We sell bare chassis from a catalogue to small workshops, which build dumpers, sprayers and harvesters on them. They now ask for a rubber-tracked undercarriage that they can drive from their own engine and gearbox.

1. It carries 1,500 kg of engine, bed and load on the frame between the tracks. The bare chassis weighs less than 500 kg, so that the whole stays within 2,000 kg.
2. Over everything it is at most 2,400 mm long, 1,700 mm wide and 600 mm high.
3. Ground pressure is at most 30 kPa at 2,000 kg, with at least 175 mm clear under the middle.
4. It reaches 5 km/h from a gearbox output of 400 rpm and climbs 15 degrees fully loaded. The drive withstands 430 N m at its input, forwards and in reverse.
5. The customer brings one cardan shaft from the front, on the centreline. Its flange is 90 mm across, with a 47 mm centring recess and four M8 bolts on a 74.5 mm circle. Compressed air at 6 bar is available; hydraulics are not.
6. The driver can steer and stop it, and turn it round inside a 4 m circle. It can be parked loaded on a 15 degree slope with engine and air off.
7. It works daily in mud, wet crop and standing water.
8. Track tension, track changes and brake wear are dealt with in the field with hand tools.
9. We expect to sell 150 a year. It is a middle-priced product: cost matters, but not at the expense of a season's work.

We have a general machine shop, sheet-metal work, welding and painting. We buy from foundries, forges, gear cutters, heat treaters, plastics and rubber moulders, and the usual stockists of bearings, vehicle and pneumatic parts.

---

**What the ground and the shaft ask for**

At 2,000 kg the tracks press on the ground with 19.6 kN. If they grip at 0.6 they slip at 11.8 kN, or 5.9 kN each. Climbing 15 degrees takes 5.1 kN, and I add 1.4 kN for rolling in soft ground, so 6.5 kN is the steady hard case.

I choose a bought endless track, 300 mm wide with 73 links of 60 mm. Its road wheels span 1,281 mm, so the pressure is 19.6 kN / (2 x 0.300 x 1.281 m²) = 25.5 kPa. A 250 mm belt on the same wheels would give 30.6 kPa and just miss the limit.

A 15-tooth sprocket moves the track 900 mm a turn, at a pitch radius of 143 mm. For 5 km/h it must turn at 93 rpm, so from 400 rpm the reduction may be 4.3 at most. A bevel pair of 10 and 39 teeth gives 3.9 and 5.5 km/h. Track slip then needs 11.8 kN x 0.143 m / 3.9 = 430 N m at the input, which is the torque the drive must withstand. The climb takes 240 N m.

**Steering from one shaft**

Two hydraulic motors would steer best. Each would have to give 840 N m, which at 160 bar means about 330 cm³ a turn, and the customer would have to add pump, tank and cooler. He has no hydraulics, so that is out. A gearbox with a clutch to each side uses the single shaft, but a released track still rolls. It would need a brake as well to turn inside 4 m.

I therefore use a differential axle with an air-worked drum brake at each end. Braking one side stops that track, and the differential doubles the speed of the other. Both brakes together stop the chassis. With one track stopped, the far corner swings at 1.73 m, a circle of 3.5 m. The price is that a track on slippery ground takes the drive from the other, and that the chassis can't spin on the spot. Braking the slipping track brings the drive back; if trials in mud show that this isn't enough, the differential needs a lock.

Turning a loaded chassis scrubs the tracks with about 0.6 x 19.6 kN x 1.28 m / 4 = 3.8 kN m. Over half the 1.2 m gauge and at the sprocket's radius, that asks 900 N m of one brake. A type 9 chamber would give 3 kN on an 88 mm lever. I estimate 2,000 N m from a dry 220 x 70 mm drum with it and 900 N m from a wet one, so a wet brake would have no margin. I therefore use type 12, which gives 3 kN x 12/9 = 4 kN, or 352 N m on the cam, and 2,670 N m dry and 1,200 N m wet. The camshaft's 18.4 mm neck then sees 288 MPa in twist and 173 MPa in bending, together about 530 of the 650 MPa at which 42CrMo4 yields. A dry turn asks only a third of that; the neck's fatigue is to be tested.

Behind each diaphragm sits a spring that air holds off. Without it, parking would rest on the adjusters' worms or a cable, neither of which acts by itself, and a failure of the air would take steering and brakes together. Both spring parts are fed from one line, so the two brakes set together when the air fails or is shut off. The spring gives 4 kN, no more than the air, and so loads the camshaft no harder, but fully at every parking, which the fatigue test must cover. Both at once would put 8 kN on the lever and overload it. A shuttle valve for each chamber therefore goes into the box, with a hose plan: it lets the steering air hold the spring off too. Neither valves nor plan are drawn yet.

**An axle above the mud**

The housing must clear a crown wheel of nearly 200 mm, and its ring with the drain boss reaches 158 mm below the axis. If the sprocket stood on the ground, its axis would be 173 mm up and leave 15 mm under the housing. I raise the axle to 365 mm. The housing then clears the ground by 207 mm, the cross members by 198 mm, and the tracks reach 538 mm.

At slip the pinion's teeth carry 430 N m / 21.5 mm = 20 kN, so the pair is case-hardened and bought as a matched set. Four planets share the differential's load at 6.3 kN a mesh; two would take twice that. The half shafts of 42CrMo4 are thinnest at their 27 mm necks: 840 N m gives 217 MPa there.

The hubs run on their own taper bearings on the axle tubes, and the sprocket lies between the two bearings. The half shaft only turns the hub; the track's pull goes into the tube. I take that pull as 10 kN, the drive plus up to 4 kN of preload. Where the tube steps down to 66 mm, 170 mm inboard of the sprocket, it is stressed to 66 MPa. The drum is cast in one with the hub, so braking torque reaches the tube without passing through the gears.

**Frame and running gear**

A 120 x 60 x 4 mm beam runs inside each track. Eight axles pass through it, each with a wheel on either side of the beam. The wheels are 150 mm across and 183 mm apart, which leaves 33 mm between them, so the belt has little room to bulge. Each axle carries 1.2 kN on two 6205 bearings. Two pairs of rollers on braced posts hold up the top run.

Two 70 x 70 x 4 mm cross members join the beams. The rear one works hardest. Half the payload at mid-span bends it with 7.5 kN x 1.2 m / 4 = 2.25 kN m. The track's pull enters 242 mm inboard of the beam and bends it forward with 2.1 kN m and, as the lower run slants down at 33 degrees, downward with 1.1 kN m. Together that is roughly 265 MPa in S355, which yields at 355. A bed that bears near the beams lowers it.

The idler sits in a fork on a sliding bar, set by an M20 stud. It moves 25 mm out for wear and 71 mm back for changing the track. In reverse at slip the idler takes twice 5.9 kN and up to 4 kN of preload, about 16 kN, or 71 MPa in the stud's core. A grease cylinder with a recoil spring would give way to a stone caught in the track. At 5 km/h and a middle price I leave it out, so a stone loads idler and frame directly. How hard is to be worked out before release; if stud or fork can't take it, the spring must go in.

**What is cast, cut and bought**

At 150 a year a wooden pattern pays and a steel die doesn't. The housing, pinion carrier and hubs are sand-cast in grey iron, with draft and stock on the machined faces. Wheels, idlers and the differential case see shocks and are ductile iron. Plates are laser-cut and tubes sawn. The bearing bosses are turned with small seats and bored after welding, since welding pulls them out of line.

Each axle tube is pressed 0.05 mm tight into the warmed housing and clocked by a dowel. The iron in front of that seat is only 9 mm thick, so the seat must be gauged at the lathe.

Tracks, gears, bearings, seals, linings, air chambers, shuttle valves and slack adjusters are bought. There is no wiring. Each chamber has two ports for the customer's hoses, one for steering and one for the spring part.

Against mud, every wheel has a lip seal on a ground C45 collar, whose hardening isn't in the model yet, and the drum's mouth reaches over the brake's back plate with a 1.5 mm gap. A rib and four drain holes in the drum keep oil from a weeping hub seal off the linings.

**Putting it together**

The frame is welded, bored and painted, then gets its wheels and idlers. The differential is built at the bench, with each bearing cup pressed into its loose pedestal first, so that no press force passes through rollers. It is then lowered onto the carrier and screwed down. Carrier, tubes, brakes and hubs complete the axle, which is lowered onto two seats and clamped with eight M12 bolts. The tracks are levered on last, with the idlers backed off. In the field two nuts on each idler's stud tension the track, and a spanner on the slack adjuster takes up brake wear. Each brake chamber comes with its spring drawn back on a release bolt. The customer takes the bolt out once his air is connected. He chocks the tracks and puts it back to tow the chassis, to adjust a brake or before a hub comes off, since without air the spring presses the shoes outward.

**Check against the brief**

- Payload of 1,500 kg: the rear cross member holds it, at 265 of 355 MPa, if the load is shared evenly between front and rear. All of it on the rear one would give about 375 MPa, so the catalogue must say where the load may sit, which is still to be worked out; loads off centre and the fatigue of its welds are to be tested.
- Mass under 500 kg: I estimate 400 to 460 kg; to be weighed.
- Size: met, 1,500 mm wide, 540 mm high and 2,300 mm long with the idlers fully out. The brake chambers stand rearmost; the make that is bought may be at most 100 mm longer than the 230 mm drawn.
- Ground pressure and clearance: met, 25.5 kPa on average and 198 mm; a load off centre presses harder at one end.
- Speed: met, 5.5 km/h at 400 rpm.
- Climb: met on torque, 240 of 430 N m.
- 430 N m at the input: the half shafts hold it once either way, at 217 MPa where 42CrMo4 yields in shear at about 375; their fatigue, gears, splines and bearings are to be tested.
- Cardan flange and air: met, the input flange faces forward on the centreline, 90 mm across, with a 47 mm spigot and four 8.4 mm holes on 74.5 mm, and the chambers work at 6 bar.
- Steering, stopping and turning circle: 3.5 m by geometry; the brakes' torque is only estimated and is to be tested at full load, dry and wet.
- Parking: met by estimate. The slope asks 364 N m of each brake, and the spring's 4 kN gives 1,200 N m on a wet drum, so it may lose two thirds of its force as it extends; to be tested on the slope. If the air fails while driving, steering is lost but the springs stop the chassis. If one steering hose bursts, that side has no brake until the driver shuts off the springs' line; the hose plan must ask the customer to put the valve for that line within the driver's reach.
- Mud and water: wheels, hubs and gears are sealed, the brakes only shielded; to be tested over a season.
- Hand tools: met for track tension and brake adjustment; changing a track, or worn shoes with the hub off, is to be tried.
- Price: not costed; bought parts, castings and our own hours are to be added up for 150 a year before release.

design.py (build123d, millimetres) builds the pieces and their assembly, and ends with product, the parts list, where each made piece names the folder of its shop programs. Its other words: bodies: what moves as one, the first standing still; joins: how the copies of a body hold; joints: a tree, each at 0 in the pose drawn; stops: copies that meet at the end of a range; loops: pins that close a linkage; couples: gears, screws, belts and cables; followers: pushed along until they touch; rolls: how it runs on the floor; springs: their two ends; cables: drawn only; order: each copy with the way it comes from, and how far; show: about six seconds of the product at work; along: threaded on before the wire is fixed; carries: the load of its use; yearly: how many are made in a year; spec: the ratings, loads, sizes and flows of such a product; drives: what moves each axis. Part 1 of 3:

FILE: design.py
"""Rubber-track undercarriage with a differential drive axle, steered by two air-worked drum brakes.

x runs across, y from the idlers to the sprockets, z up. Round pieces are drawn about their own z.
The pieces of the drive axle take their z from the axle's middle, so a size along it is a station.
"""

import math

from build123d import *


# Track
TRACK_W, GAUGE, PITCH, LINKS = 300, 1200, 60, 73
CARCASS, CORD = 20, 10  # the steel cords lie CORD outside the inner face
EDGE_TAPER = (55, 10)  # outside the wheels' path the carcass thins toward its edges
LUG_H, LUG_FOOT, LUG_TOP, LUG_SLOPE = 20, 28, 12, 16
HORN_H, HORN_X, HORN_W, HORN_L = 20, 32, 32, 30
WINDOW_IN, WINDOW_OUT = (22, 34), (16, 28)  # sprocket holes, across and along
SINK = 0.5  # so far wheels and rollers press into the rubber
TAG_W, TAG_H, TAG_T, TAG_EYE, TAG_Z = 55, 70, 0.5, 28, 270

# Running gear
WHEEL_R, WHEEL_Y, WHEEL_STEP, WHEELS = 75, 190, 183, 8
WHEEL_Z = LUG_H + CARCASS + WHEEL_R - SINK
ROLLER_R, POST_YS = 55, (650, 1130)
IDLER_R, IDLER_W, IDLER_RIM, IDLER_WEB, IDLER_HUB_R = 105, 32, 9, 7, 33
IDLER_HOLES, IDLER_HOLE_R, IDLER_HOLE_AT = 6, 20, 65
AXLE_Y, AXLE_Z = 1743, 365
TEETH, TOOTH_H, TOOTH_FOOT, TOOTH_TIP, SPROCKET_T = 15, 16, 26, 10, 15
SPROCKET_R = TEETH * PITCH / math.tau - CORD
SPROCKET_BOLTS, SPROCKET_BOLT_R, SPOKE_WINDOW_R, SPOKE_WINDOW_W, SPOKE_WINDOW_ARC = 5, 72, 96, 36, 26
RIM_T, RIM_Z, RIM_RELIEF, WEB_Z, WHEEL_HUB_R, WHEEL_HUB_L, WHEEL_RIBS = 6, (-12, 26), 10, (13, 19), 21, 28, 6
BOSS_D, BOSS_BORE, BOSS_HALF, BOSS_SEAT = 60, 46, 68, 45
BOSS_STOP = (62, 4)  # a collar that stops the boss on the beam's outer face
END_FLOAT = 0.2  # between an outer ring and its shoulder, so that the nuts clamp the inner rings alone
IDLER_SEAT, IDLER_HALF, COLLAR_L = 13, 36, 10
AXLE_BAR, STUD_D, STUD_L = 32, 20, 28

# Fits, on the diameter
TIGHT, SLIP, RUN, WELD_GAP = 0.02, 0.04, 0.1, 0.2
K5 = 0.01  # the seat of a ball bearing's inner ring
TUBE_PRESS = 0.05  # an axle tube in the iron housing, H7/r6; it holds the drive's reaction
SLEEVE_PRESS = 0.04  # a seal sleeve on its axle tube
CUT_GAP = 0.4  # a laser-cut hole round the bar that is welded into it
LEAD = 1  # lead-in chamfers

# Bearings (bore, outside, width; taper rollers also inner and outer ring width, roller diameter and count, raceway angle) and seals
BALL = (25, 52, 15)  # 6205
PINION_BEARING = (30, 62, 17.25, 16, 14, 7.5, 16, 13.9)  # 30206
CASE_BEARING = (40, 68, 19, 19, 14.5, 6.6, 22, 13.9)  # 32008
HUB_BEARING = (50, 80, 20, 20, 15.5, 7, 25, 15.6)  # 32010
WHEEL_SEAL, PINION_SEAL, HUB_SEAL = (35, 52, 7), (40, 62, 7), (60, 80, 8)
PINION_SHIM, CASE_SHIM, SHIM_T = (30, 42), (55, 68), 1  # DIN 988; the fitter picks their thickness for tooth contact, backlash and preload
SCREW_SEAL, SCREW_SEAL_WEB, SCREW_SEAL_LIP, SEALED_HOLE = (10.7, 16, 1.5), 12.6, 0.22, 10.5  # bonded seal M10, and the hole under it

# Frame; tubes are width, height, wall
THIN, MEDIUM, PLATE, THICK = 3, 6, 10, 15
BEAM, BEAM_Z, BEAM_FROM, BEAM_TO, BEAM_RAKES = (60, 120, 4), 78, 140, 1496, (17, 45)
DECK = BEAM_Z + BEAM[1]
SKID_Y, SKID_ANGLE, SKID_R = 183, 23, 8  # the beam's nose follows the track's front run, clear of the horns
CROSS, FRONT_CROSS_Y, REAR_CROSS_Y = (70, 70, 4), 240, 1530
END_PLATE, END_PLATE_Z = (86, 118), 215
POST, SADDLE_DROP, BRACE, BRACE_RUN = (40, 40, 4), 24, (25, 25, 2.5), 84
CAP_INSET, VENT_D = 3, 5
GUSSET, GUSSET_X = (130, 60), 18

# Tensioner; the guide is seamless tube, with no bead inside
GUIDE, GUIDE_L, SLIDE, SLIDE_L = (60, 60, 4), 160, (50, 50, 5), 240
IDLER_Z = DECK + GUIDE[1] / 2
FORK_L, FORK_H, FORK_NOSE, YOKE_W, PLUG_W = 115, 56, 26, 108, 44
TAKE_UP, BACK_OFF = 25, 71  # forward to take up wear, back to get the track on
LUG_Y, LUG_W, STOP_PIN, STUD_TAIL = 464, 52, (4, 30), 20
LUG_T, LUG_LEGS = 20, (88, 45)  # the lug straddles the beam and is welded down its side walls

# Axle mount
MOUNT_X, MOUNT_PLATE, MOUNT_BOLTS, SADDLE_X, CHEEK_X = 358, (136, 120), (106, 88), 36, 32
SADDLE_W, SADDLE_H, TAB, TAB_PLAY = 94, 100, (30, 6), (2, 0.6)
SEAT_Z = AXLE_Z - SADDLE_H / 2 - THICK

# Axle housing, carrier and cover
BANJO_R, BANJO_BLEND, BANJO_HALF, BANJO_WALL, BANJO_EDGE, DRAFT = 152, 300, 41, 7, 6, 1.5
NECK_X, NECK_H, NECK_SEAT, NECK_BORE = 290, 48, 225, 64
FACE_Y, FACE_R, MOUTH_R, FACE_BOLTS, FACE_BOLT_R, GASKET_T = 48, 142, 120, 10, 131, 0.5
FACE_DOWEL, PEDESTAL_DOWEL = (8, 16), (6, 20)
PAD_X, PAD, PAD_BOLT_Z = 266, (44, 76), 27
PLUG_D, PLUG_L, PLUG_BOSS, BREATHER_D = 16, 10, (28, 6), 10
DRAIN_ANGLE, BREATHER_ANGLE = -90, 65
LEVEL_AT = (154, -5)  # filled to this plug, the oil floods the differential through its windows and runs along the tubes to the hubs
CARRIER_Y, CARRIER_T, NOSE_R, NOSE_BORE, CARRIER_RIBS, RIB_T, SHELF_X = FACE_Y + GASKET_T, 12, 40, 54, 6, 8, 74
DOME_OUT, DOME_IN = ((117, 12), (110, 44), (62, 67)), ((108, 0), (101, 38), (58, 56))
COVER_T, COVER_R, COVER_DEPTH, COVER_BEND = 2.5, 112, 64, 5

# Final drive and differential
PRESSURE_ANGLE, ADDENDUM, ROOT_ROOM, BACKLASH = 25, 0.9, 0.25, 0.15
PINION_TEETH, CROWN_TEETH, DRIVE_MODULE, DRIVE_FACE, DRIVE_SHIFT = 10, 39, 5, 28, 0.3
PLANET_TEETH, SIDE_TEETH, DIFF_MODULE, DIFF_FACE = 10, 16, 5, 16
PINION_BACK, TAIL_CUP, NOSE_END, NUT_SEAT, SPACER_D = 102, 160, 188, 208, 37
INPUT_D, INPUT_T, INPUT_PCD, INPUT_HOLE, INPUT_SPIGOT = 90, 10, 74.5, 8.4, (47, 2)  # DIN cardan flange 90, four holes
NUT_CUP_D, NUT_CUP_BORE, NUT_CUP_FLOOR = 54, 43, 12  # sinks the pinion's nut under the flange's face, with room for a socket
CROWN_BACK, CROWN_BOLTS, CROWN_BOLT_R, CASE_FLANGE_R, CASE_FLANGE_T = 45, 8, 80, 92, 9
CASE_R, PLANET_BACK, CASE_MOUTH, CASE_END, CASE_NECK_R, CASE_SHOULDER, CASE_BORE, CASE_WINDOW = 62, 48, 45, 44, 25, 76, 33, 24
SIDE_BACK, SIDE_HUB_D, SIDE_HUB_END, SIDE_WASHER_D, PLANET_WASHER_D, THRUST_T = 33, 50, 48, 70, 40, 1
CROSS_PIN, SHORT_PIN_FROM, PIN_BLOCK, LOCK_PIN, LOCK_PIN_R = (18, 122), 10, (46, 28), (6, 40), 55
PUNCH_HOLE = 5.5  # behind each lock pin, for the pin punch of 5 that drives it out
OIL_FLAT = (25, 49, 1)  # on the pins, from, to and deep; it leads oil through each planet to its washer
PEDESTAL_T, PEDESTAL_LIP, PEDESTAL_W, PEDESTAL_R, PEDESTAL_EAR, PEDESTAL_BOLT, PEDESTAL_PIN, PEDESTAL_SCREW = 32, 8, 112, 46, 28, 45, 25, (14, 100)
PEDESTAL_CROWN, PEDESTAL_FILLET = 58, 4
PINION_SPLINE, SHAFT_SPLINE, CAM_SPLINE, SPLINE_PLAY = (18, 1.5), (30, 1), (21, 1), 0.1  # teeth and module
SHAFT_D, SHAFT_FROM, SHAFT_NECK_D, SHAFT_NECK_L, SHAFT_NECK_R = 32, 16, 27, 10, 6

# Axle tubes and hubs
TUBE_D, TUBE_STEP_D, TUBE_BORE, TUBE_TAPER, SPINDLE_THREAD, HUB_NUT = 70, 66, 36, (520, 540), 48, (72, 12)
TUBE_KEY, TUBE_KEY_FLOOR = (10, 20), 27.5  # a dowel in the housing runs in the tube's keyway and clocks it
SPINDLE_KEYWAY, TAB_WASHER, KEYED_WASHER_D = (8, 20.5), (61, 76, 1.5, 7.7), 62  # width and floor; GB 858 48: ring, tabs, thickness, tab width
SEAL_SLEEVE = (52, 15)  # bore and length
BACK_PLATE_X, BACK_PLATE_R, DRUM_FROM, DRUM_TO, DRUM_R, DRUM_WALL, DRUM_BORE_TO = 430, 114, 442, 536, 110, 8, 517
DRUM_MOUTH, DRUM_BAND, DRUM_LIP_GAP = 432, (123, 20), 1.5  # the band round the drum's mouth reaches over the back plate and keeps mud out
OIL_DAM, DRAINS, DRAIN_D, DRAIN_X = (99, 520, 526), 4, 6, 530  # what passes the hub seal is caught behind a rib and thrown out
HUB_FROM, INNER_CONE, OUTER_CUP, HUB_END, HUB_R, HUB_WAIST = 555, 566, 628, 677, 56, 36
HUB_FLANGE_R, HUB_FLANGE_T, HUB_PILOT_R = 88, 18, 58  # the sprocket passes over cap and barrel, and fits only on its pilot
DRIVE_FLANGE_T, DRIVE_SPIGOT, DRIVE_BOLTS, DRIVE_BOLT_R = 20, 3, 6, 48
DRIVE_DOWEL, DRIVE_PIN_DEPTH = (8, 32), 12  # one between each two bolts carries the torque; the hub cap shuts them in

# Brakes
SHOE_X, SHOE_W, SHOE_GAP, TABLE_T, LINING_T, SHOE_INNER_R, TABLE_ARC, LINING_ARC, SHOE_TOE = 480, 70, 0.6, 5, 5, 66, (20, 152), (26, 146), (104, 10)
ANCHOR, ANCHOR_D, ANCHOR_COLLAR, HEEL_R = (-80, 20), 16, 26, 18
CAM_Y, CAM_D, CAM_T, CAM_FLAT, CAM_FLANK_R, CAM_L = 86, 42, 16, 21, 13, 20  # turned through 52 degrees, the cam follows the linings down to 1.6
CAMSHAFT_D, CAM_ROOT, CAM_NECK, CAM_FLOAT = 25, 1, (18.4, 14), 1.5
CAM_TURN, SHOE_TURN = 6, 0.42  # degrees, until the lining lies on the drum
BUSH = (25, 32, 20, 39, 3.5)  # bore, outside, length, flange, flange thickness
SPRING_AT, SPRING_X, SPRING_D, SPRING_WIRE = (55, 52), 493, 14, 2
SPRING_PIN, SPRING_PIN_NECK = (6, 20), 4
CHAMBER_X, CHAMBER_Y, LEVER_L, LEVER_BACK, CLEVIS_PIN = 185, 152, 88, 15, 10  # released, the lever leans back; it clears the housing over the whole stroke
LEVER_W, LEVER_HUB_R, LEVER_WHEEL_R, LEVER_SLOT, LEVER_EYE, LEVER_WORM = 25, 28, 18, 4, (114, 11), (30, 11, 58)  # a slack adjuster
CHAMBER_R, CHAMBER_RING_R, CHAMBER_L, CHAMBER_STUDS, CHAMBER_FORCE, ROD_D, ROD_IN = 63, 72, 230, 76, 4000, 12, 50
SPRING_PART_R, SPRING_PART_RING_R, CHAMBER_RINGS, CHAMBER_PORTS = 72, 81, (42, 112), (20, 76)  # where clamp band and crimped rim lie; the ports' places across and up
CLEVIS_W, CLEVIS_L, CLEVIS_GAP = 22, 32, 11
BRACKET_T, BRACKET_BEND, BRACKET_X, BRACKET_FOOT, BRACKET_NECK, BRACKET_FACE, BRACKET_TIP, ROD_HOLE = 10, 16, 230, 48, 30, 52, 160, 32
BRACKET_SWEEP = (14, 20)  # where the web's upper edge turns up, behind the foot's bend, and its radius

# Fasteners: across flats, bolt head, nut, lock nut overall, clearance hole, pitch
METRIC = {8: (13, 5.3, 6.8, 9.2, 9, 1.25), 10: (16, 6.4, 8.4, 11.4, 11, 1.5), 12: (18, 7.5, 10.8, 14.4, 13.5, 1.75), 14: (21, 8.8, 12.8, 16, 15.5, 2), 20: (30, 12.5, 18, 24, 22, 2.5)}
WASHER_T = 3
PEDESTAL_THREAD, PAD_THREAD, DRIVE_THREAD, LEVER_THREAD, SHAFT_THREAD = 27, 17.5, 19, 21, 18  # depths of blind threads

# Places that follow from the sizes
SIDES = (-1, 1)
BASE = (Align.CENTER, Align.CENTER, Align.MIN)
HANGING = (Align.CENTER, Align.CENTER, Align.MAX)
WHEEL_YS = [WHEEL_Y + k * WHEEL_STEP for k in range(WHEELS)]
WRAPPED = [(WHEEL_YS[0], WHEEL_Z, WHEEL_R - SINK), (WHEEL_YS[-1], WHEEL_Z, WHEEL_R - SINK), (AXLE_Y, AXLE_Z, SPROCKET_R), (0, IDLER_Z, IDLER_R)]
RUNS = [math.atan2(z1 - z0, y1 - y0) - math.acos((r0 - r1) / math.hypot(y1 - y0, z1 - z0))
        for (y0, z0, r0), (y1, z1, r1) in zip(WRAPPED, WRAPPED[1:] + WRAPPED[:1])]  # the way each straight run faces
ROLLER_ZS = [IDLER_Z + round((IDLER_R + SINK - ROLLER_R - y * math.cos(RUNS[2])) / math.sin(RUNS[2]), 1) for y in POST_YS]
STATIONS = [(s * GAUGE / 2, y, z) for s in SIDES for y, z in [*((y, WHEEL_Z) for y in WHEEL_YS), *zip(POST_YS, ROLLER_ZS)]]
BOSS_R, WHEEL_X = (BOSS_D - WELD_GAP) / 2, BOSS_SEAT + BALL[2]
FORK_X = IDLER_SEAT + BALL[2] + COLLAR_L
GUIDE_Y = FORK_L + PLATE + BACK_OFF
PLUG_Y = FORK_L + PLATE + SLIDE_L
STOP_PIN_Y = LUG_Y + LUG_T + METRIC[20][2] + TAKE_UP + STOP_PIN[0] / 2
HEAD_CUP = PINION_BACK + PINION_BEARING[2]
TAIL_CONE = TAIL_CUP + PINION_BEARING[2]
FLANGE_END = NUT_SEAT + STUD_L
CASE_JOINT, CASE_ROOM, THRUST_Z = CROWN_BACK + CASE_FLANGE_T, PLANET_BACK + THRUST_T + RUN, SIDE_BACK + THRUST_T + RUN
CASE_CUP = CASE_SHOULDER + CASE_BEARING[2]
PEDESTAL_X = CASE_CUP + SHIM_T + PEDESTAL_LIP - PEDESTAL_T / 2
INNER_CUP, OUTER_CONE = INNER_CONE + HUB_BEARING[2], OUTER_CUP + HUB_BEARING[2]
SLEEVE_FROM, HUB_NUT_X = INNER_CONE - SEAL_SLEEVE[1], OUTER_CONE + MEDIUM + TAB_WASHER[2]
TUBE_END = HUB_NUT_X + HUB_NUT[1] + 2.5
SPROCKET_X = GAUGE / 2 - SPROCKET_T / 2
DRIVE_FROM = HUB_END + GASKET_T
DRIVE_TO = DRIVE_FROM + DRIVE_FLANGE_T
CAP_X = DRIVE_TO + GASKET_T
BACK_FACE = BACK_PLATE_X + PLATE
LINING_R = DRUM_R - SHOE_GAP
SHOE_R = LINING_R - LINING_T - TABLE_T
SPRING_L = 2 * SPRING_AT[1] + SPRING_PIN_NECK + SPRING_WIRE
LEVER_LEAN, CLEVIS_Y = math.degrees(math.atan2(LEVER_BACK, LEVER_L)), CAM_Y + LEVER_BACK
STROKE = round(LEVER_BACK - LEVER_L * math.tan(math.radians(LEVER_LEAN - CAM_TURN)), 1)


def polar(r, degrees):
    return r * math.cos(math.radians(degrees)), r * math.sin(math.radians(degrees))


def circle_of(r, count, start=0):
    return [polar(r, start + 360 * k / count) for k in range(count)]


def grid(width, height):
    return [(u * width / 2, v * height / 2) for u in SIDES for v in SIDES]


FACE_HOLES = circle_of(FACE_BOLT_R, FACE_BOLTS, 180 / FACE_BOLTS)
FACE_PINS = circle_of(FACE_BOLT_R, 2)
PEDESTAL_HOLES, PEDESTAL_PINS = grid(2 * PEDESTAL_X, 2 * PEDESTAL_BOLT), grid(2 * PEDESTAL_X, 2 * PEDESTAL_PIN)
CROWN_HOLES = circle_of(CROWN_BOLT_R, CROWN_BOLTS)
SPROCKET_HOLES = circle_of(SPROCKET_BOLT_R, SPROCKET_BOLTS)
DRIVE_HOLES, DRIVE_PINS = circle_of(DRIVE_BOLT_R, DRIVE_BOLTS), circle_of(DRIVE_BOLT_R, DRIVE_BOLTS, 180 / DRIVE_BOLTS)
LOCK_PINS = [polar(LOCK_PIN_R, a) for a in (0, 90, 270)]
INPUT_HOLES = circle_of(INPUT_PCD / 2, 4, 45)
ANCHORS = [(ANCHOR[0], v * ANCHOR[1]) for v in SIDES]
PORTS = [(DRAIN_ANGLE, PLUG_D, 1.5), (BREATHER_ANGLE, BREATHER_D, 1)]


# ---------------------------------------------------------------- sketches and features that pieces share

def outline(corners):
    """A closed outline through (u, v) corners; a third number rounds that corner."""
    with BuildSketch(mode=Mode.PRIVATE) as sketch:
        Polygon(*[c[:2] for c in corners], align=None)
        for u, v, *radius in corners:
            if radius:
                fillet(sketch.vertices().sort_by_distance((u, v, 0))[0], radius[0])
    return sketch.sketch


def section(corners):
    """Half the section of a round piece, from (radius, z) corners."""
    return Plane.XZ * outline(corners)


def mirrored(corners):
    """The same corners on the other side of z = 0, in the order that carries the outline on."""
    return [(r, -z, *rest) for r, z, *rest in reversed(corners)]


def tube_section(width, height, wall):
    with BuildSketch(mode=Mode.PRIVATE) as sketch:
        RectangleRounded(width, height, 2 * wall)
        RectangleRounded(width - 2 * wall, height - 2 * wall, wall, mode=Mode.SUBTRACT)
    return sketch.sketch


def sector(inner, outer, start, end):
    with BuildSketch(mode=Mode.PRIVATE) as sketch:
        Circle(outer)
        Circle(inner, mode=Mode.SUBTRACT)
        Polygon((0, 0), *[polar(3 * outer, a) for a in (start, (start + end) / 2, end)], align=None, mode=Mode.INTERSECT)
    return sketch.sketch


def drill_point(d, depth):
    """A blind hole from z = 0 downward, with the drill's point."""
    with BuildPart(mode=Mode.PRIVATE) as hole:
        revolve(section([(0, 0), (0, -depth - 0.3 * d), (d / 2, -depth), (d / 2, 0)]), Axis.Z)
    return hole.part


def tapped(d, depth):
    """A blind tapped hole from z = 0 downward; the core hole goes three pitches further."""
    pitch = METRIC[d][5]
    with BuildPart(mode=Mode.PRIVATE) as hole:
        Cylinder(d / 2, depth, align=HANGING)
        add(drill_point(d - pitch, depth + 3 * pitch))
    return hole.part


def spline_flank(teeth, module, play):
    """Root, middle and tip of an involute spline's flank as (radius, degrees from the tooth's middle)."""
    r = module * teeth / 2
    base = r * math.cos(math.radians(20))
    involute = lambda at: math.tan(a := math.acos(min(base / at, 1))) - a
    root = r - (1 if play else 1.25) * module
    return [(at + play, math.degrees((math.pi * module / 4 + play) / r + involute(r) - involute(at))) for at in (root, r - 0.1 * module, r + module)]


def spline(teeth, module, play=0):
    """The section of a splined shaft; with play, of the hole that takes it."""
    flank, step = spline_flank(teeth, module, play), 360 / teeth
    with BuildSketch(mode=Mode.PRIVATE) as sketch:
        with BuildLine():
            for a in (k * step for k in range(teeth)):
                rising, falling = [polar(r, a - half) for r, half in flank], [polar(r, a + half) for r, half in flank]
                ThreePointArc(*rising)
                Line(rising[-1], falling[-1])
                ThreePointArc(*falling)
                Line(falling[0], polar(flank[0][0], a + step - flank[0][1]))
        make_face()
    return sketch.sketch


def spline_gaps(teeth, module, start, end):
    """What the hob takes off a shaft."""
    with BuildPart(mode=Mode.PRIVATE) as gaps:
        with BuildSketch(Plane.XY.offset(start)):
            Circle(teeth * module)
            add(spline(teeth, module), mode=Mode.SUBTRACT)
        extrude(amount=end - start)
    return gaps.part


# ---------------------------------------------------------------- track

def track_loop(out):
    """The track's line round wheels, sprocket and idler, so far outside its inner face."""
    on = lambda wheel, a: (wheel[0] + (wheel[2] + out) * math.cos(a), wheel[1] + (wheel[2] + out) * math.sin(a))
    with BuildLine(mode=Mode.PRIVATE) as loop:
        for k, wheel in enumerate(WRAPPED):
            start, turn = RUNS[k - 1], (RUNS[k] - RUNS[k - 1]) % math.tau
            ThreePointArc(on(wheel, start), on(wheel, start + turn / 2), on(wheel, start + turn))
            Line(on(wheel, RUNS[k]), on(WRAPPED[(k + 1) % len(WRAPPED)], RUNS[k]))
    return Wire(loop.edges())


def frustum(low, high, z0, z1):
    with BuildPart(mode=Mode.PRIVATE) as block:
        for size, z in ((low, z0), (high, z1)):
            with BuildSketch(Plane.XY.offset(z)):
                Rectangle(*size)
        loft(ruled=True)
    return block.part


def half_pitches():
    """Places on the cord line, z outward: a sprocket hole at the very back, then a lug, a hole and so on."""
    cord = track_loop(CORD)
    first = cord.param_at_point((AXLE_Y + SPROCKET_R + CORD, AXLE_Z, 0))
    steps = [(first + k / (2 * LINKS)) % 1 for k in range(2 * LINKS)]
    return [Plane((0, (cord @ t).X, (cord @ t).Y), x_dir=(1, 0, 0), z_dir=(0, (cord % t).Y, -(cord % t).X)).location for t in steps]


def make_track():
    places = half_pitches()
    outer, sunk = CARCASS - CORD, 2
    lug = frustum((TRACK_W - 2, LUG_FOOT), (TRACK_W - 2 * LUG_SLOPE, LUG_TOP), outer - sunk, outer + LUG_H)
    horn = frustum((HORN_W / 2, HORN_L / 2), (HORN_W, HORN_L), -CORD - HORN_H, sunk - CORD)
    window = frustum(WINDOW_IN, WINDOW_OUT, -CORD - 2 * sunk, outer + sunk)
    with BuildPart() as track:
        with BuildSketch(Plane.YZ):
            add(Face(track_loop(CARCASS), [track_loop(0)]))
        extrude(amount=TRACK_W / 2, both=True)
        for end in (0, -1):
            side = track.faces().sort_by(Axis.X)[end]
            chamfer(side.inner_wires()[0].edges(), EDGE_TAPER[1], EDGE_TAPER[0], reference=side)
        with Locations(*places[1::2]):
            add(lug)
            with Locations((-HORN_X, 0, 0), (HORN_X, 0, 0)):
                add(horn)
        with Locations(*places[::2]):
            add(window, mode=Mode.SUBTRACT)
    return track.part


def make_tag():
    with BuildPart() as tag:
        with BuildSketch():
            RectangleRounded(TAG_W, TAG_H, 3)
            with Locations((0, TAG_EYE)):
                Circle(2, mode=Mode.SUBTRACT)
        extrude(amount=TAG_T)
    return tag.part


# ---------------------------------------------------------------- frame

def beam_corners():
    front, rear = (BEAM[1] * math.tan(math.radians(a)) for a in BEAM_RAKES)
    return [(BEAM_FROM, -BEAM[1] / 2), (BEAM_TO, -BEAM[1] / 2), (BEAM_TO + rear, BEAM[1] / 2), (BEAM_FROM + front, BEAM[1] / 2)]


SKID_BEND = 90 + BEAM_RAKES[0] - SKID_ANGLE
SKID_TANGENT = SKID_R * math.tan(math.radians(SKID_BEND / 2))
SKID_RISE, SKID_L = ((SKID_Y - BEAM_FROM) * math.sin(math.radians(a)) / math.sin(math.radians(SKID_BEND)) for a in (SKID_ANGLE, 90 - BEAM_RAKES[0]))


def on_rake(up, inward=0):
    """A place so far up the beam's raked front, and so far behind it."""
    (y0, z0), (y1, z1) = polar(up, 90 - BEAM_RAKES[0]), polar(inward, -BEAM_RAKES[0])
    return BEAM_FROM + y0 + y1, z0 + z1 - BEAM[1] / 2


def make_side_beam():
    corners = [(SKID_Y, -BEAM[1] / 2), *beam_corners()[1:], (*on_rake(SKID_RISE), SKID_R)]
    with BuildPart() as beam:
        extrude(Plane.XZ * tube_section(*BEAM), amount=AXLE_Y, dir=(0, 1, 0))
        extrude(Plane.YZ * outline(corners), amount=BEAM[0], both=True, mode=Mode.INTERSECT)
        with BuildSketch(Plane.YZ):
            with Locations(*[(y, WHEEL_Z - BEAM_Z - BEAM[1] / 2) for y in WHEEL_YS]):
                Circle(BOSS_D / 2)
        extrude(amount=BEAM[0], both=True, mode=Mode.SUBTRACT)
    return beam.part


def tube_cap(width, height):
    with BuildPart() as cap:
        with BuildSketch():
            RectangleRounded(width - 2 * CAP_INSET, round(height) - 2 * CAP_INSET, 5)
            with Locations((0, 12 - round(height) / 2)):
                Circle(VENT_D / 2, mode=Mode.SUBTRACT)  # vent and drain
        extrude(amount=THIN)
    return cap.part


CAP_HALF, CAP_VENT = BEAM[0] / 2 - CAP_INSET, 14
CAP_LEGS = [round(length - SKID_TANGENT - CAP_INSET) for length in (BEAM[1] / math.cos(math.radians(BEAM_RAKES[0])) - SKID_RISE, SKID_L)]


def make_front_beam_cap():
    """Shuts the beam's front and bends under its nose as a skid; x is the axis of the bend."""
    with BuildPart() as cap:
        extrude(Plane.YZ * sector(SKID_R, SKID_R + THIN, 90, 90 + SKID_BEND), amount=CAP_HALF, both=True)
        for turn, end in ((0, CAP_LEGS[0]), (SKID_BEND, -CAP_LEGS[1])):
            leg = Plane.XY.rotated((turn, 0, 0)).offset(SKID_R)
            extrude(leg * outline([(-CAP_HALF, 0), (CAP_HALF, 0), (CAP_HALF, end, 5), (-CAP_HALF, end, 5)]), amount=THIN, dir=leg.z_dir)
        with Locations((0, CAP_VENT, SKID_R)):
            Cylinder(VENT_D / 2, THIN, align=BASE, mode=Mode.SUBTRACT)  # vent
    return cap.part


def make_rear_beam_cap():
    return tube_cap(BEAM[0], BEAM[1] / math.cos(math.radians(BEAM_RAKES[1])))


def make_cross_cap():
    return tube_cap(*CROSS[:2])


FRONT_CROSS_L, REAR_CROSS_L = GAUGE - BEAM[0] - 2 * MEDIUM, GAUGE + BEAM[0]


def tube_length(size, length):
    with BuildPart() as tube:
        extrude(tube_section(*size), amount=length)
    return tube.part


def make_front_cross_member():
    return tube_length(CROSS, FRONT_CROSS_L)


def make_rear_cross_member():
    return tube_length(CROSS, REAR_CROSS_L)


def make_guide_tube():
    return tube_length(GUIDE, GUIDE_L)


def make_cross_end_plate():
    with BuildPart() as plate:
        with BuildSketch():
            RectangleRounded(*END_PLATE, 8)
        extrude(amount=MEDIUM)
    return plate.part


def make_cross_gusset():
    """Stands on the side beam against the rear cross member; the corner is snipped for the cross member's own weld."""
    (long, high), snip = GUSSET, 10
    with BuildPart() as gusset:
        extrude(outline([(-snip, 0), (0, snip), (0, high), (-snip, high), (-long, snip), (-long, 0)]), amount=MEDIUM / 2, both=True)
    return gusset.part


def roller_post(roller_z):
    with BuildPart() as post:
        extrude(tube_section(*POST), amount=roller_z - DECK - SADDLE_DROP)
        with Locations((0, 0, roller_z - DECK)):
            Cylinder(BOSS_D / 2, 2 * POST[0], rotation=(0, 90, 0), mode=Mode.SUBTRACT)
    return post.part


def make_front_post():
    return roller_post(ROLLER_ZS[0])


def make_rear_post():
    return roller_post(ROLLER_ZS[1])


BRACE_L = BRACE_RUN * math.sqrt(2)


def make_post_brace():
    half, edge = BRACE_L / 2, BRACE[1] / 2
    with BuildPart() as brace:
        extrude(Plane.XZ * tube_section(*BRACE), amount=BRACE_L, both=True)
        extrude(Plane.YZ * outline([(edge - half, -edge), (half - edge, -edge), (half + edge, edge), (-half - edge, edge)]), amount=BRACE[0], both=True, mode=Mode.INTERSECT)
    return brace.part


def bearing_room(seat, end, press=0):
    """The bore for a 6205 and its seal, from the mouth inward."""
    r = (BALL[1] - press) / 2
    return [(r + 0.5, end), (r, end - 0.5), (r, seat - END_FLOAT), (BOSS_BORE / 2, seat - END_FLOAT)]


def make_bearing_boss():
    """The seats are bored H7 once the frame is welded; the outer rings stand still, and can slide in them."""
    half = [(BOSS_R, BOSS_HALF - 0.5), (BOSS_R - 0.5, BOSS_HALF), *bearing_room(BOSS_SEAT, BOSS_HALF)]
    stop, face = BOSS_STOP[0] / 2, BEAM[0] / 2
    with BuildPart() as boss:
        revolve(section([(BOSS_R, face), (stop, face), (stop, face + BOSS_STOP[1]), (BOSS_R, face + BOSS_STOP[1]), *half, *mirrored(half)]), Axis.Z)
    return boss.part


def make_tension_lug():
    top, leg, inside, foot = GUIDE[1] / 2, LUG_LEGS[0] / 2, (BEAM[0] + CUT_GAP) / 2, -GUIDE[1] / 2 - LUG_LEGS[1]
    half = [(inside, -top, 2 * BEAM[2]), (inside, foot), (leg, foot, 4), (leg, -top / 2, 20), (LUG_W / 2, top, 16)]
    with BuildPart() as lug:
        extrude(outline([*half, *[(-u, *rest) for u, *rest in reversed(half)]]), amount=LUG_T)
        Hole((STUD_D + 0.6) / 2)
    return lug.part


def make_axle_cheek():
    """Hooks over the rear cross member and carries the axle seat; drawn from the cross member's upper rear edge."""
    reach, top = AXLE_Y - REAR_CROSS_Y - CROSS[0] / 2, SEAT_Z - DECK - CROSS[1]
    near, far, foot = reach - MOUNT_PLATE[1] / 2, reach + MOUNT_PLATE[1] / 2, 8 - CROSS[1]
    with BuildPart() as cheek:
        extrude(outline([(8 - CROSS[0], 0), (0, 0, 2 * CROSS[2]), (0, foot), (40, foot, 20), (far, top - 24, 8), (far, top), (near - 50, top, 20), (8 - CROSS[0], 14, 4)]), amount=PLATE)
    return cheek.part


def mount_plate(slots):
    with BuildPart() as plate:
        with BuildSketch():
            RectangleRounded(*MOUNT_PLATE, 6)
            with Locations(*grid(*MOUNT_BOLTS)):
                Circle(METRIC[12][4] / 2, mode=Mode.SUBTRACT)
            for x in slots:
                with Locations((x, 0)):
                    Rectangle(PLATE + TAB_PLAY[0], TAB[0] + TAB_PLAY[1], mode=Mode.SUBTRACT)
        extrude(amount=THICK)
    return plate.part


def make_axle_seat():
    return mount_plate((-SADDLE_X, SADDLE_X))


def make_clamp_plate():
    return mount_plate(())


# ---------------------------------------------------------------- wheels, idlers, tensioners

def axle_end(shoulder, washer):
    """One end of a wheel axle from its tip inward: thread, wheel seat, bearing seat, shoulder."""
    tip, seat, journal = washer + STUD_L, (BALL[0] - SLIP) / 2, (BALL[0] + K5) / 2
    return [(STUD_D / 2 - 2, tip), (STUD_D / 2, tip - 2), (STUD_D / 2, washer + 2), (STUD_D / 2 - 1.8, washer + 2), (STUD_D / 2 - 1.8, washer - 2), (seat - LEAD, washer - 2), (seat, washer - 2 - LEAD),
            (seat, shoulder + BALL[2] + 0.5), (journal, shoulder + BALL[2]), (journal, shoulder), (AXLE_BAR / 2 - 0.5, shoulder), (AXLE_BAR / 2, shoulder - 0.5)]


def stepped_axle(shoulder, washer):
    end = [(0, washer + STUD_L), *axle_end(shoulder, washer)]
    with BuildPart() as axle:
        revolve(section(end + mirrored(end)), Axis.Z)
    return axle.part


def make_wheel_axle():
    return stepped_axle(BOSS_SEAT, WHEEL_X + WHEEL_HUB_L)


def make_idler_axle():
    return stepped_axle(IDLER_SEAT, FORK_X + PLATE)


def sleeve_nose(r):
    """A seal's running face with its lead-in; the end is small enough to touch only the bearing's inner ring."""
    return [(r - 1.5, 0), (r, 2)]


def wheel_corners(r):
    """z = 0 is the face of the bearing; the seal collar lies between it and the hub."""
    (near, far), (under, over), bore = RIM_Z, WEB_Z, BALL[0] / 2
    return [(bore, COLLAR_L + 0.5), (bore + 0.5, COLLAR_L), (WHEEL_HUB_R, COLLAR_L), (WHEEL_HUB_R + 1, under, 1.5),
            (r - RIM_T - 1, under, 3), (r - RIM_T, near), (r - LEAD, near), (r, near + LEAD), (r, far - RIM_RELIEF), (r - 1, far),
            (r - RIM_T - 0.5, far), (r - RIM_T - 1, over, 3), (WHEEL_HUB_R + 0.5, over, 3), (WHEEL_HUB_R, WHEEL_HUB_L), (bore + 0.5, WHEEL_HUB_L), (bore, WHEEL_HUB_L - 0.5)]


def dished_wheel(r):
    web, top = WEB_Z[1], RIM_Z[1] - 1
    half = [(6, web - 1), (6, web), (3, web, 2.5), (2.5, top, 1.5)]
    rib = Plane.YZ.offset(WHEEL_HUB_R - 2) * outline([*half, *[(-u, *rest) for u, *rest in reversed(half)]])
    with BuildPart() as wheel:
        revolve(section(wheel_corners(r)), Axis.Z)
        for k in range(WHEEL_RIBS):
            extrude(rib.rotate(Axis.Z, 360 * k / WHEEL_RIBS), amount=r - RIM_T - WHEEL_HUB_R + 3)
    return wheel.part


def make_road_wheel():
    return dished_wheel(WHEEL_R)


def make_top_roller():
    return dished_wheel(ROLLER_R)


def make_idler():
    """Its bearings are pressed in on both rings, until the inner ones meet the axle's shoulders."""
    side, web, rim = IDLER_W / 2, IDLER_WEB / 2, IDLER_R - IDLER_RIM
    half = [(IDLER_R, side - 2), (IDLER_R - 2, side), (rim + 0.5, side), (rim, web, 4), (IDLER_HUB_R + 1, web, 4), (IDLER_HUB_R, IDLER_HALF), *bearing_room(IDLER_SEAT, IDLER_HALF, TIGHT)]
    with BuildPart() as window:
        revolve(section([(0, -side), (IDLER_HOLE_R + 1, -side), (IDLER_HOLE_R, 0), (IDLER_HOLE_R + 1, side), (0, side)]), Axis.Z)
    with BuildPart() as idler:
        revolve(section(half + mirrored(half)), Axis.Z)
        with PolarLocations(IDLER_HOLE_AT, IDLER_HOLES):
            add(window.part, mode=Mode.SUBTRACT)
    return idler.part


def make_seal_collar():
    bore, r = BALL[0] / 2, WHEEL_SEAL[0] / 2
    with BuildPart() as collar:
        revolve(section([(bore, 0.5), (bore + 0.5, 0), *sleeve_nose(r), (r, COLLAR_L), (bore, COLLAR_L)]), Axis.Z)
    return collar.part


def make_fork_arm():
    """The track's pull keeps the idler axle at the bottom of the slot."""
    side = FORK_H / 2
    with BuildPart() as arm:
        with BuildSketch():
            add(outline([(-FORK_NOSE, -side, 12), (FORK_L, -side), (FORK_L, side), (-FORK_NOSE, side, 12)]))
            with Locations((-FORK_NOSE, 0)):
                SlotCenterToCenter(2 * FORK_NOSE, BALL[0] + 0.5, mode=Mode.SUBTRACT)
        extrude(amount=PLATE)
    return arm.part


def make_fork_yoke():
    with BuildPart() as yoke:
        with BuildSketch():
            RectangleRounded(YOKE_W, FORK_H, 3)
        extrude(amount=PLATE)
        Hole(PLATE / 2)  # vents the slide bar
    return yoke.part


def make_slide_bar():
    return tube_length(SLIDE, SLIDE_L)


def make_slide_plug():
    with BuildPart() as plug:
        with BuildSketch():
            RectangleRounded(PLUG_W, PLUG_W, 6)
        extrude(amount=PLATE)
        Hole((STUD_D + CUT_GAP) / 2)
    return plug.part


TENSION_STUD_TO, TENSION_THREAD_FROM = STOP_PIN_Y - PLUG_Y + 10, 6


def make_tension_stud():
    """z = 0 is the plug's inner face. The plain tail is welded there, so the nut can run right up to the plug."""
    with BuildPart() as stud:
        with Locations((0, 0, -STUD_TAIL)):
            Cylinder(STUD_D / 2, STUD_TAIL + TENSION_STUD_TO, align=BASE)
        chamfer(stud.edges().sort_by(Axis.Z)[-1], 2)
        with Locations((0, 0, STOP_PIN_Y - PLUG_Y)):
            Cylinder(STOP_PIN[0] / 2, 2 * STUD_D, rotation=(0, 90, 0), mode=Mode.SUBTRACT)
    return stud.part


def make_sprocket():
    root, tip = math.sqrt(SPROCKET_R**2 - (TOOTH_FOOT / 2) ** 2), SPROCKET_R + TOOTH_H
    with BuildPart() as sprocket:
        with BuildSketch() as plate:
            Circle(SPROCKET_R)
            with PolarLocations(0, TEETH):
                add(outline([(root - 5, -TOOTH_FOOT / 2), (root, -TOOTH_FOOT / 2), (tip, -TOOTH_TIP / 2, 4), (tip, TOOTH_TIP / 2, 4), (root, TOOTH_FOOT / 2), (root - 5, TOOTH_FOOT / 2)]))
            fillet([v for v in plate.vertices() if math.hypot(v.X, v.Y) < SPROCKET_R + 1], 5)
            for k in range(SPROCKET_BOLTS):
                middle = 360 * (k + 0.5) / SPROCKET_BOLTS
                SlotArc(Edge.make_circle(SPOKE_WINDOW_R, start_angle=middle - SPOKE_WINDOW_ARC / 2, end_angle=middle + SPOKE_WINDOW_ARC / 2), SPOKE_WINDOW_W, mode=Mode.SUBTRACT)
        extrude(amount=SPROCKET_T)
        Hole(HUB_PILOT_R)
        with Locations(*SPROCKET_HOLES):
            Hole(METRIC[12][4] / 2)
    return sprocket.part


# ---------------------------------------------------------------- axle housing (z points to the carrier)

def banjo(inset):
    """The housing's outline, so much inside its skin: a ring that blends into two arms."""
    with BuildSketch(mode=Mode.PRIVATE) as sketch:
        Circle(BANJO_R - inset)
        Rectangle(4 * NECK_X, 2 * (NECK_H - inset))
        fillet([v for v in sketch.vertices() if abs(v.X) < NECK_X and abs(v.Y) > 1], BANJO_BLEND + inset)
        Rectangle(2 * NECK_X + 50, 4 * BANJO_R, mode=Mode.INTERSECT)
    return sketch.sketch


def span(reach, draft):
    """Ends the arms at x = reach, with draft from the parting."""
    end = reach - FACE_Y * math.tan(math.radians(draft))
    right = [(end, -FACE_Y), *[(reach, 0)] * bool(draft), (end, FACE_Y)]
    return section(right + [(-x, z) for x, z in reversed(right)])


def port(degrees):
    """The plane on top of a plug's boss, looking outward."""
    return Plane((*polar(BANJO_R + PLUG_BOSS[1], degrees), 0), x_dir=(0, 0, 1), z_dir=(*polar(1, degrees), 0))


def housing_skin(stock=0):
    with BuildPart(mode=Mode.PRIVATE) as skin:
        extrude(banjo(0), amount=BANJO_HALF, both=True, taper=DRAFT)
        fillet([e for e in skin.edges() if abs(e.center().Z) > BANJO_HALF - 0.1], BANJO_EDGE)
        extrude(span(NECK_X + 1.5 * stock, DRAFT if stock else 0), amount=2 * BANJO_R, both=True, mode=Mode.INTERSECT)
        ring = [(FACE_R + 1, BANJO_HALF - 1), (FACE_R - stock / 8, FACE_Y + stock), (0, FACE_Y + stock)]
        revolve(section(ring + mirrored(ring)), Axis.Z)
        with BuildSketch(Plane.XY.offset(1 - BANJO_HALF)):
            with Locations((-PAD_X, 0), (PAD_X, 0)):
                RectangleRounded(*PAD, 6)
            with Locations(LEVEL_AT):
                Circle(PLUG_BOSS[0] / 2 + 1)
        extrude(amount=BANJO_HALF - 1 - FACE_Y - stock, taper=DRAFT)
        for degrees, _, _ in PORTS:
            with Locations(port(degrees)):
                Cone(PLUG_BOSS[0] / 2 + 2, PLUG_BOSS[0] / 2, 2 * PLUG_BOSS[1], align=HANGING)
    return skin.part


def housing_room():
    with BuildPart(mode=Mode.PRIVATE) as room:
        extrude(banjo(BANJO_WALL), amount=BANJO_HALF - BANJO_WALL, both=True, taper=DRAFT)
        fillet([e for e in room.edges() if abs(e.center().Z) > BANJO_HALF - BANJO_WALL - 0.1], 3)
        extrude(span(NECK_SEAT, DRAFT), amount=2 * BANJO_R, both=True, mode=Mode.INTERSECT)
    return room.part


FACE_PIN_DEPTH = FACE_DOWEL[1] / 2


def make_axle_housing():
    with BuildPart() as housing:
        add(housing_skin())
        add(housing_room(), mode=Mode.SUBTRACT)
        Hole(MOUTH_R)
        Cylinder(NECK_BORE / 2, 2 * NECK_X, rotation=(0, 90, 0), mode=Mode.SUBTRACT)
        with Locations(*FACE_HOLES):
            Cylinder(5, 2 * FACE_Y, mode=Mode.SUBTRACT)  # M10 through both faces; each bolt has a bonded seal
        with Locations(*[(x, y, FACE_Y) for x, y in FACE_PINS]):
            add(drill_point(FACE_DOWEL[0], FACE_PIN_DEPTH + 0.5), mode=Mode.SUBTRACT)
        back = Plane.XY.offset(-FACE_Y).rotated((180, 0, 0))
        for x in (-PAD_X, PAD_X):
            with Locations(*[back.location * Pos(x, v * PAD_BOLT_Z) for v in SIDES]):
                add(tapped(10, PAD_THREAD), mode=Mode.SUBTRACT)
            with Locations(back.location * Pos(x, 0)):
                Cylinder(TUBE_KEY[0] / 2, FACE_Y, align=HANGING, mode=Mode.SUBTRACT)
        with Locations((*LEVEL_AT, 0)):
            Cylinder(PLUG_D / 2, FACE_Y, align=HANGING, mode=Mode.SUBTRACT)
        for degrees, d, _ in PORTS:
            with Locations(port(degrees)):
                Cylinder(d / 2, 2 * BANJO_WALL + PLUG_BOSS[1], align=HANGING, mode=Mode.SUBTRACT)
    return housing.part


NOSE_Z = NOSE_END - CARRIER_Y


def carrier_skin(stock=0):
    (foot_r, foot_z), shoulder, (top_r, top_z) = DOME_OUT
    flange = [(FACE_R + stock + 0.3 * bool(stock), -stock), (FACE_R + stock, CARRIER_T + stock), (foot_r, foot_z + stock), (foot_r, foot_z + 3)]
    rib = outline([(0, foot_z), (foot_r - 8, foot_z), (foot_r - 9, shoulder[1] - 4, 10), (NOSE_R - 3, NOSE_Z - 12), (0, NOSE_Z - 12)])
    with BuildPart(mode=Mode.PRIVATE) as skin:
        revolve(section([(0, -stock), *flange, (*shoulder, 24), (top_r, top_z, 30), (NOSE_R + 2, top_z + 5, 6), (NOSE_R, NOSE_Z + stock), (0, NOSE_Z + stock)]), Axis.Z)
        for k in range(CARRIER_RIBS):
            with BuildPart(mode=Mode.PRIVATE) as blade:
                extrude(Plane.XZ * rib, amount=RIB_T, both=True)
                extrude(Plane.YZ * outline([(-RIB_T / 2 - 2, 0), (RIB_T / 2 + 2, 0), (RIB_T / 2 - 1, NOSE_Z), (1 - RIB_T / 2, NOSE_Z)]), amount=FACE_R, mode=Mode.INTERSECT)
            add(blade.part, rotation=(0, 0, 360 * k / CARRIER_RIBS))
    return skin.part


def carrier_room():
    """Room for the crown wheel, between the two shelves that carry the pedestals."""
    (foot_r, _), shoulder, (top_r, top_z) = DOME_IN
    with BuildPart(mode=Mode.PRIVATE) as room:
        revolve(section([(0, -20), (foot_r + 3, -20), (foot_r, 0), (*shoulder, 20), (top_r, top_z, 20), (0, top_z)]), Axis.Z)
        extrude(Plane.XZ * outline([(-SHELF_X - 1, -20), (SHELF_X + 1, -20), (SHELF_X - 2, 70), (2 - SHELF_X, 70)]), amount=FACE_R, both=True, mode=Mode.INTERSECT)
    return room.part


def nose_bore():
    """The pinion's two bearing seats, from the nose inward."""
    r, waist = (PINION_BEARING[1] - TIGHT) / 2, NOSE_BORE / 2
    return [(r + 0.5, NOSE_Z), (r, NOSE_Z - 0.5), (r, TAIL_CUP - CARRIER_Y), (waist, TAIL_CUP - CARRIER_Y), (waist, HEAD_CUP - CARRIER_Y), (r, HEAD_CUP - CARRIER_Y), (r, DOME_IN[2][1] + 0.5), (r + 0.5, DOME_IN[2][1])]


def make_pinion_carrier():
    with BuildPart() as carrier:
        add(carrier_skin())
        add(carrier_room(), mode=Mode.SUBTRACT)
        revolve(section([(0, DOME_IN[2][1]), *reversed(nose_bore()), (0, NOSE_Z)]), Axis.Z, mode=Mode.SUBTRACT)
        with Locations(*FACE_HOLES):
            Hole(SEALED_HOLE / 2)
        with Locations(*FACE_PINS):
            Hole((FACE_DOWEL[0] + RUN) / 2)
        with Locations(*[Location((x, y, 0), (180, 0, 0)) for x, y in PEDESTAL_HOLES]):
            add(tapped(PEDESTAL_SCREW[0], PEDESTAL_THREAD), mode=Mode.SUBTRACT)
        with Locations(*[Location((x, y, 0), (180, 0, 0)) for x, y in PEDESTAL_PINS]):
            add(drill_point(PEDESTAL_DOWEL[0], PEDESTAL_DOWEL[1] / 2 + 0.5), mode=Mode.SUBTRACT)
    return carrier.part


def cover_line(out):
    """The cover's inside (out = 0) or outside, from its middle to its rim."""
    with BuildLine(mode=Mode.PRIVATE) as line:
        crown, bend = COVER_DEPTH - COVER_BEND - COVER_T, COVER_BEND + COVER_T - out
        Line((0, COVER_DEPTH + out), (COVER_R - crown, COVER_DEPTH + out))
        CenterArc((COVER_R - crown, COVER_BEND + COVER_T), crown + out, 90, -90)
        CenterArc((COVER_R + COVER_BEND + COVER_T, COVER_BEND + COVER_T), bend, 180, 90)
        Line((COVER_R + COVER_BEND + COVER_T, out), (FACE_R, out))
    return line.edges()


def make_axle_cover():
    with BuildPart() as cover:
        with BuildSketch(Plane.XZ):
            with BuildLine():
                add([*cover_line(0), *cover_line(COVER_T)])
                Line((0, COVER_DEPTH), (0, COVER_DEPTH + COVER_T))
                Line((FACE_R, 0), (FACE_R, COVER_T))
            make_face()
        revolve(axis=Axis.Z)
        with Locations(*FACE_HOLES):
            Hole(SEALED_HOLE / 2)
    return cover.part


def make_gasket():
    with BuildPart() as gasket:
        with BuildSketch():
            Circle(FACE_R)
            Circle(MOUTH_R, mode=Mode.SUBTRACT)
            with Locations(*FACE_HOLES):
                Circle(METRIC[10][4] / 2, mode=Mode.SUBTRACT)
            with Locations(*FACE_PINS):
                Circle((FACE_DOWEL[0] + 0.5) / 2, mode=Mode.SUBTRACT)
        extrude(amount=GASKET_T)
    return gasket.part

# ---------------------------------------------------------------- bevel gears (the cones' apex is the origin)

class Bevel:
    """The cones and tooth gaps of a straight bevel gear with spherical involute flanks."""

    def __init__(self, teeth, mate, module, face, shift=0):
        self.teeth, self.pitch = teeth, math.atan2(teeth, mate)
        self.heel = module * math.hypot(teeth, mate) / 2
        self.toe = self.heel - face
        self.tip = self.pitch + math.atan(module * (ADDENDUM + shift) / self.heel)
        self.root = self.pitch - math.atan(module * (ADDENDUM + ROOT_ROOM - shift) / self.heel)
        self.base = math.asin(math.sin(self.pitch) * math.cos(math.radians(PRESSURE_ANGLE)))
        self.half_tooth = (math.pi / 2 + 2 * shift * math.tan(math.radians(PRESSURE_ANGLE)) - BACKLASH / module) / teeth

    def corner(self, cone, reach):
        length = reach / math.cos(cone - self.pitch)
        return length * math.sin(cone), length * math.cos(cone)

    def rim(self):
        """The blank's corners from the toe's root over the tips to the heel's tip."""
        return [self.corner(self.root - 0.02, self.toe), self.corner(self.tip, self.toe), self.corner(self.tip, self.heel)]

    def involute(self, cone):
        cone = max(cone, self.base)
        return math.acos(min(math.cos(cone) / math.cos(self.base), 1)) / math.sin(self.base) - math.acos(min(math.tan(self.base) / math.tan(cone), 1))

    def half_gap(self, cone):
        return math.pi / self.teeth - self.half_tooth - self.involute(self.pitch) + self.involute(cone)

    def gap(self):
        axis, over = Vector(math.sin(self.pitch), 0, math.cos(self.pitch)), self.tip + 0.004
        ray = lambda cone, turn: Vector(math.sin(cone) * math.cos(turn), math.sin(cone) * math.sin(turn), math.cos(cone))
        cones = [self.root + (over - self.root) * k / 6 for k in range(7)]
        faces = []
        for reach in (self.toe - 3, self.heel + 3):
            flat = lambda v: v * (reach / v.dot(axis))
            left, right = ([flat(ray(c, side * self.half_gap(c))) for c in cones] for side in SIDES)
            with BuildLine(mode=Mode.PRIVATE) as edge:
                Spline(*left)
                Polyline(left[-1], flat(ray(over + 0.03, 0)), right[-1])
                Spline(*reversed(right))
                Line(right[0], left[0])
            faces.append(Wire(edge.edges()))
        return Solid.make_loft(faces, ruled=True)


PINION = Bevel(PINION_TEETH, CROWN_TEETH, DRIVE_MODULE, DRIVE_FACE, DRIVE_SHIFT)
CROWN = Bevel(CROWN_TEETH, PINION_TEETH, DRIVE_MODULE, DRIVE_FACE, -DRIVE_SHIFT)
PLANET = Bevel(PLANET_TEETH, SIDE_TEETH, DIFF_MODULE, DIFF_FACE)
SIDE = Bevel(SIDE_TEETH, PLANET_TEETH, DIFF_MODULE, DIFF_FACE)
CROWN_THREAD = 14


def make_drive_pinion():
    rim, heel, journal, back = PINION.rim(), PINION.corner(PINION.root - 0.01, PINION.heel), (PINION_BEARING[0] + TIGHT) / 2, PINION_BACK - SHIM_T
    with BuildPart() as pinion:
        revolve(section([(0, rim[0][1]), *rim, heel, (heel[0], back), (journal, back), (journal, HEAD_CUP - 1.25), (PINION_BEARING[0] / 2, HEAD_CUP), (PINION_BEARING[0] / 2, TAIL_CONE - 2),
                         (journal - 1, TAIL_CONE - 1), (STUD_D / 2 - 1.8, TAIL_CONE - 1), (STUD_D / 2 - 1.8, NUT_SEAT + 2), (STUD_D / 2, NUT_SEAT + 2),
                         (STUD_D / 2, FLANGE_END - 2), (STUD_D / 2 - 2, FLANGE_END), (0, FLANGE_END)]), Axis.Z)
        extrude(Plane.XY.offset(TAIL_CONE - 1) * spline(*PINION_SPLINE), amount=NUT_SEAT - TAIL_CONE - 1, dir=(0, 0, 1))
        with PolarLocations(0, PINION_TEETH, start_angle=180 / PINION_TEETH):
            add(PINION.gap(), mode=Mode.SUBTRACT)
    return pinion.part


def make_crown_wheel():
    rim, heel = CROWN.rim(), CROWN.corner(CROWN.root - 0.02, CROWN.heel)
    with BuildPart() as wheel:
        revolve(section([(CASE_R, rim[0][1]), *rim, heel, (heel[0], CROWN_BACK), (CASE_R + LEAD, CROWN_BACK), (CASE_R, CROWN_BACK - LEAD)]), Axis.Z)
        with PolarLocations(0, CROWN_TEETH):
            add(CROWN.gap(), mode=Mode.SUBTRACT)
        with Locations(*[(x, y, CROWN_BACK) for x, y in CROWN_HOLES]):
            Hole(5, CROWN_THREAD)
    return wheel.part


def make_side_gear():
    rim, hub = SIDE.rim(), (SIDE_HUB_D - RUN) / 2
    with BuildPart() as gear:
        revolve(section([(0, rim[0][1]), *rim, SIDE.corner(SIDE.root, SIDE.heel), (SIDE_WASHER_D / 2, SIDE_BACK), (hub, SIDE_BACK), (hub, SIDE_HUB_END - LEAD), (hub - LEAD, SIDE_HUB_END), (0, SIDE_HUB_END)]), Axis.Z)
        with PolarLocations(0, SIDE_TEETH):
            add(SIDE.gap(), mode=Mode.SUBTRACT)
        extrude(spline(*SHAFT_SPLINE, SPLINE_PLAY), amount=SIDE_HUB_END, both=True, mode=Mode.SUBTRACT)
    return gear.part


def make_planet_gear():
    rim, far = PLANET.rim()[:2], PLANET.corner(PLANET.tip, 2 * PLANET.heel)
    with BuildPart() as gear:
        revolve(section([(0, rim[0][1]), *rim, far, (0, far[1])]), Axis.Z)
        Sphere(PLANET_BACK, mode=Mode.INTERSECT)
        with PolarLocations(0, PLANET_TEETH, start_angle=180 / PLANET_TEETH):
            add(PLANET.gap(), mode=Mode.SUBTRACT)
        Cylinder((CROSS_PIN[0] + RUN) / 2, 4 * CASE_ROOM, mode=Mode.SUBTRACT)
    return gear.part


def make_planet_washer():
    back = PLANET_BACK + RUN / 2
    with BuildPart() as washer:
        with BuildSketch(Plane.XZ):
            add(sector(back, back + THRUST_T, 90 - math.degrees(math.asin(PLANET_WASHER_D / 2 / CASE_ROOM)), 90))
        revolve(axis=Axis.Z)
        Cylinder(CROSS_PIN[0] / 2 + RUN, 4 * CASE_ROOM, mode=Mode.SUBTRACT)
    return washer.part


# ---------------------------------------------------------------- differential case, pinion line, half shafts

def trunnion():
    """A bearing journal of the differential, from its shoulder to its end."""
    r = (CASE_BEARING[0] + TIGHT) / 2
    return [(CASE_NECK_R - 1, CASE_SHOULDER), (r, CASE_SHOULDER), (r, CASE_CUP - LEAD), (r - LEAD, CASE_CUP)]


def side_gear_bore():
    """From the trunnion's end inward to the thrust face."""
    r = SIDE_HUB_D / 2
    return [(CASE_BORE / 2, CASE_CUP), (CASE_BORE / 2, SIDE_HUB_END + 1), (r, SIDE_HUB_END + 1), (r, THRUST_Z + 0.5), (r + 0.5, THRUST_Z)]


def case_outside():
    body = CASE_R - SLIP / 2
    return [(CASE_FLANGE_R, -CASE_JOINT), (CASE_FLANGE_R, -CROWN_BACK), (body, -CROWN_BACK), (body, CASE_END - LEAD), (body - LEAD, CASE_END),
            (CASE_NECK_R + 10, CASE_END), (CASE_NECK_R + 5, CASE_END + 14), (CASE_NECK_R - 1, CASE_END + 22), *trunnion()]


LOCK_PIN_TOP = LOCK_PIN[1] / 2 + 8


def make_differential_case():
    with BuildPart() as room:
        Sphere(CASE_ROOM)
        with Locations((0, 0, THRUST_Z)):
            Cylinder(CASE_R, 2 * CASE_R, align=HANGING, mode=Mode.INTERSECT)
    with BuildPart() as case:
        revolve(section([*case_outside(), *side_gear_bore(), (0.5, THRUST_Z), (0.5, 0), (CASE_MOUTH, 0), (CASE_MOUTH, 0.5 - CASE_JOINT), (CASE_MOUTH + 0.5, -CASE_JOINT)]), Axis.Z)
        add(room.part, mode=Mode.SUBTRACT)
        for d, start in ((CROSS_PIN[0], 0), (CASE_WINDOW, 45)):  # the pins' seats, and four oil windows between them
            with PolarLocations(0, 2, start, 180):
                Cylinder(d / 2, 4 * CASE_R, rotation=(0, 90, 0), mode=Mode.SUBTRACT)
        with Locations(*[(x, y, CASE_END) for x, y in LOCK_PINS]):
            add(drill_point(LOCK_PIN[0], CASE_END - LOCK_PIN_TOP + LOCK_PIN[1] + 1), mode=Mode.SUBTRACT)
            Hole(PUNCH_HOLE / 2)
        with Locations(*CROWN_HOLES):
            Hole(METRIC[10][4] / 2)
    return case.part


def case_cover_outside():
    spigot, back = CASE_MOUTH - SLIP / 2, CASE_JOINT + CASE_FLANGE_T
    return [(spigot - LEAD, THRUST_Z), (spigot, THRUST_Z + LEAD), (spigot, CASE_JOINT), (CASE_FLANGE_R, CASE_JOINT), (CASE_FLANGE_R, back),
            (CASE_NECK_R + 5, back), (CASE_NECK_R - 1, back + 6), *trunnion()]


def make_differential_cover():
    with BuildPart() as cover:
        revolve(section([*case_cover_outside(), *side_gear_bore()]), Axis.Z)
        with Locations(*CROWN_HOLES):
            Hole(METRIC[10][4] / 2)
    return cover.part
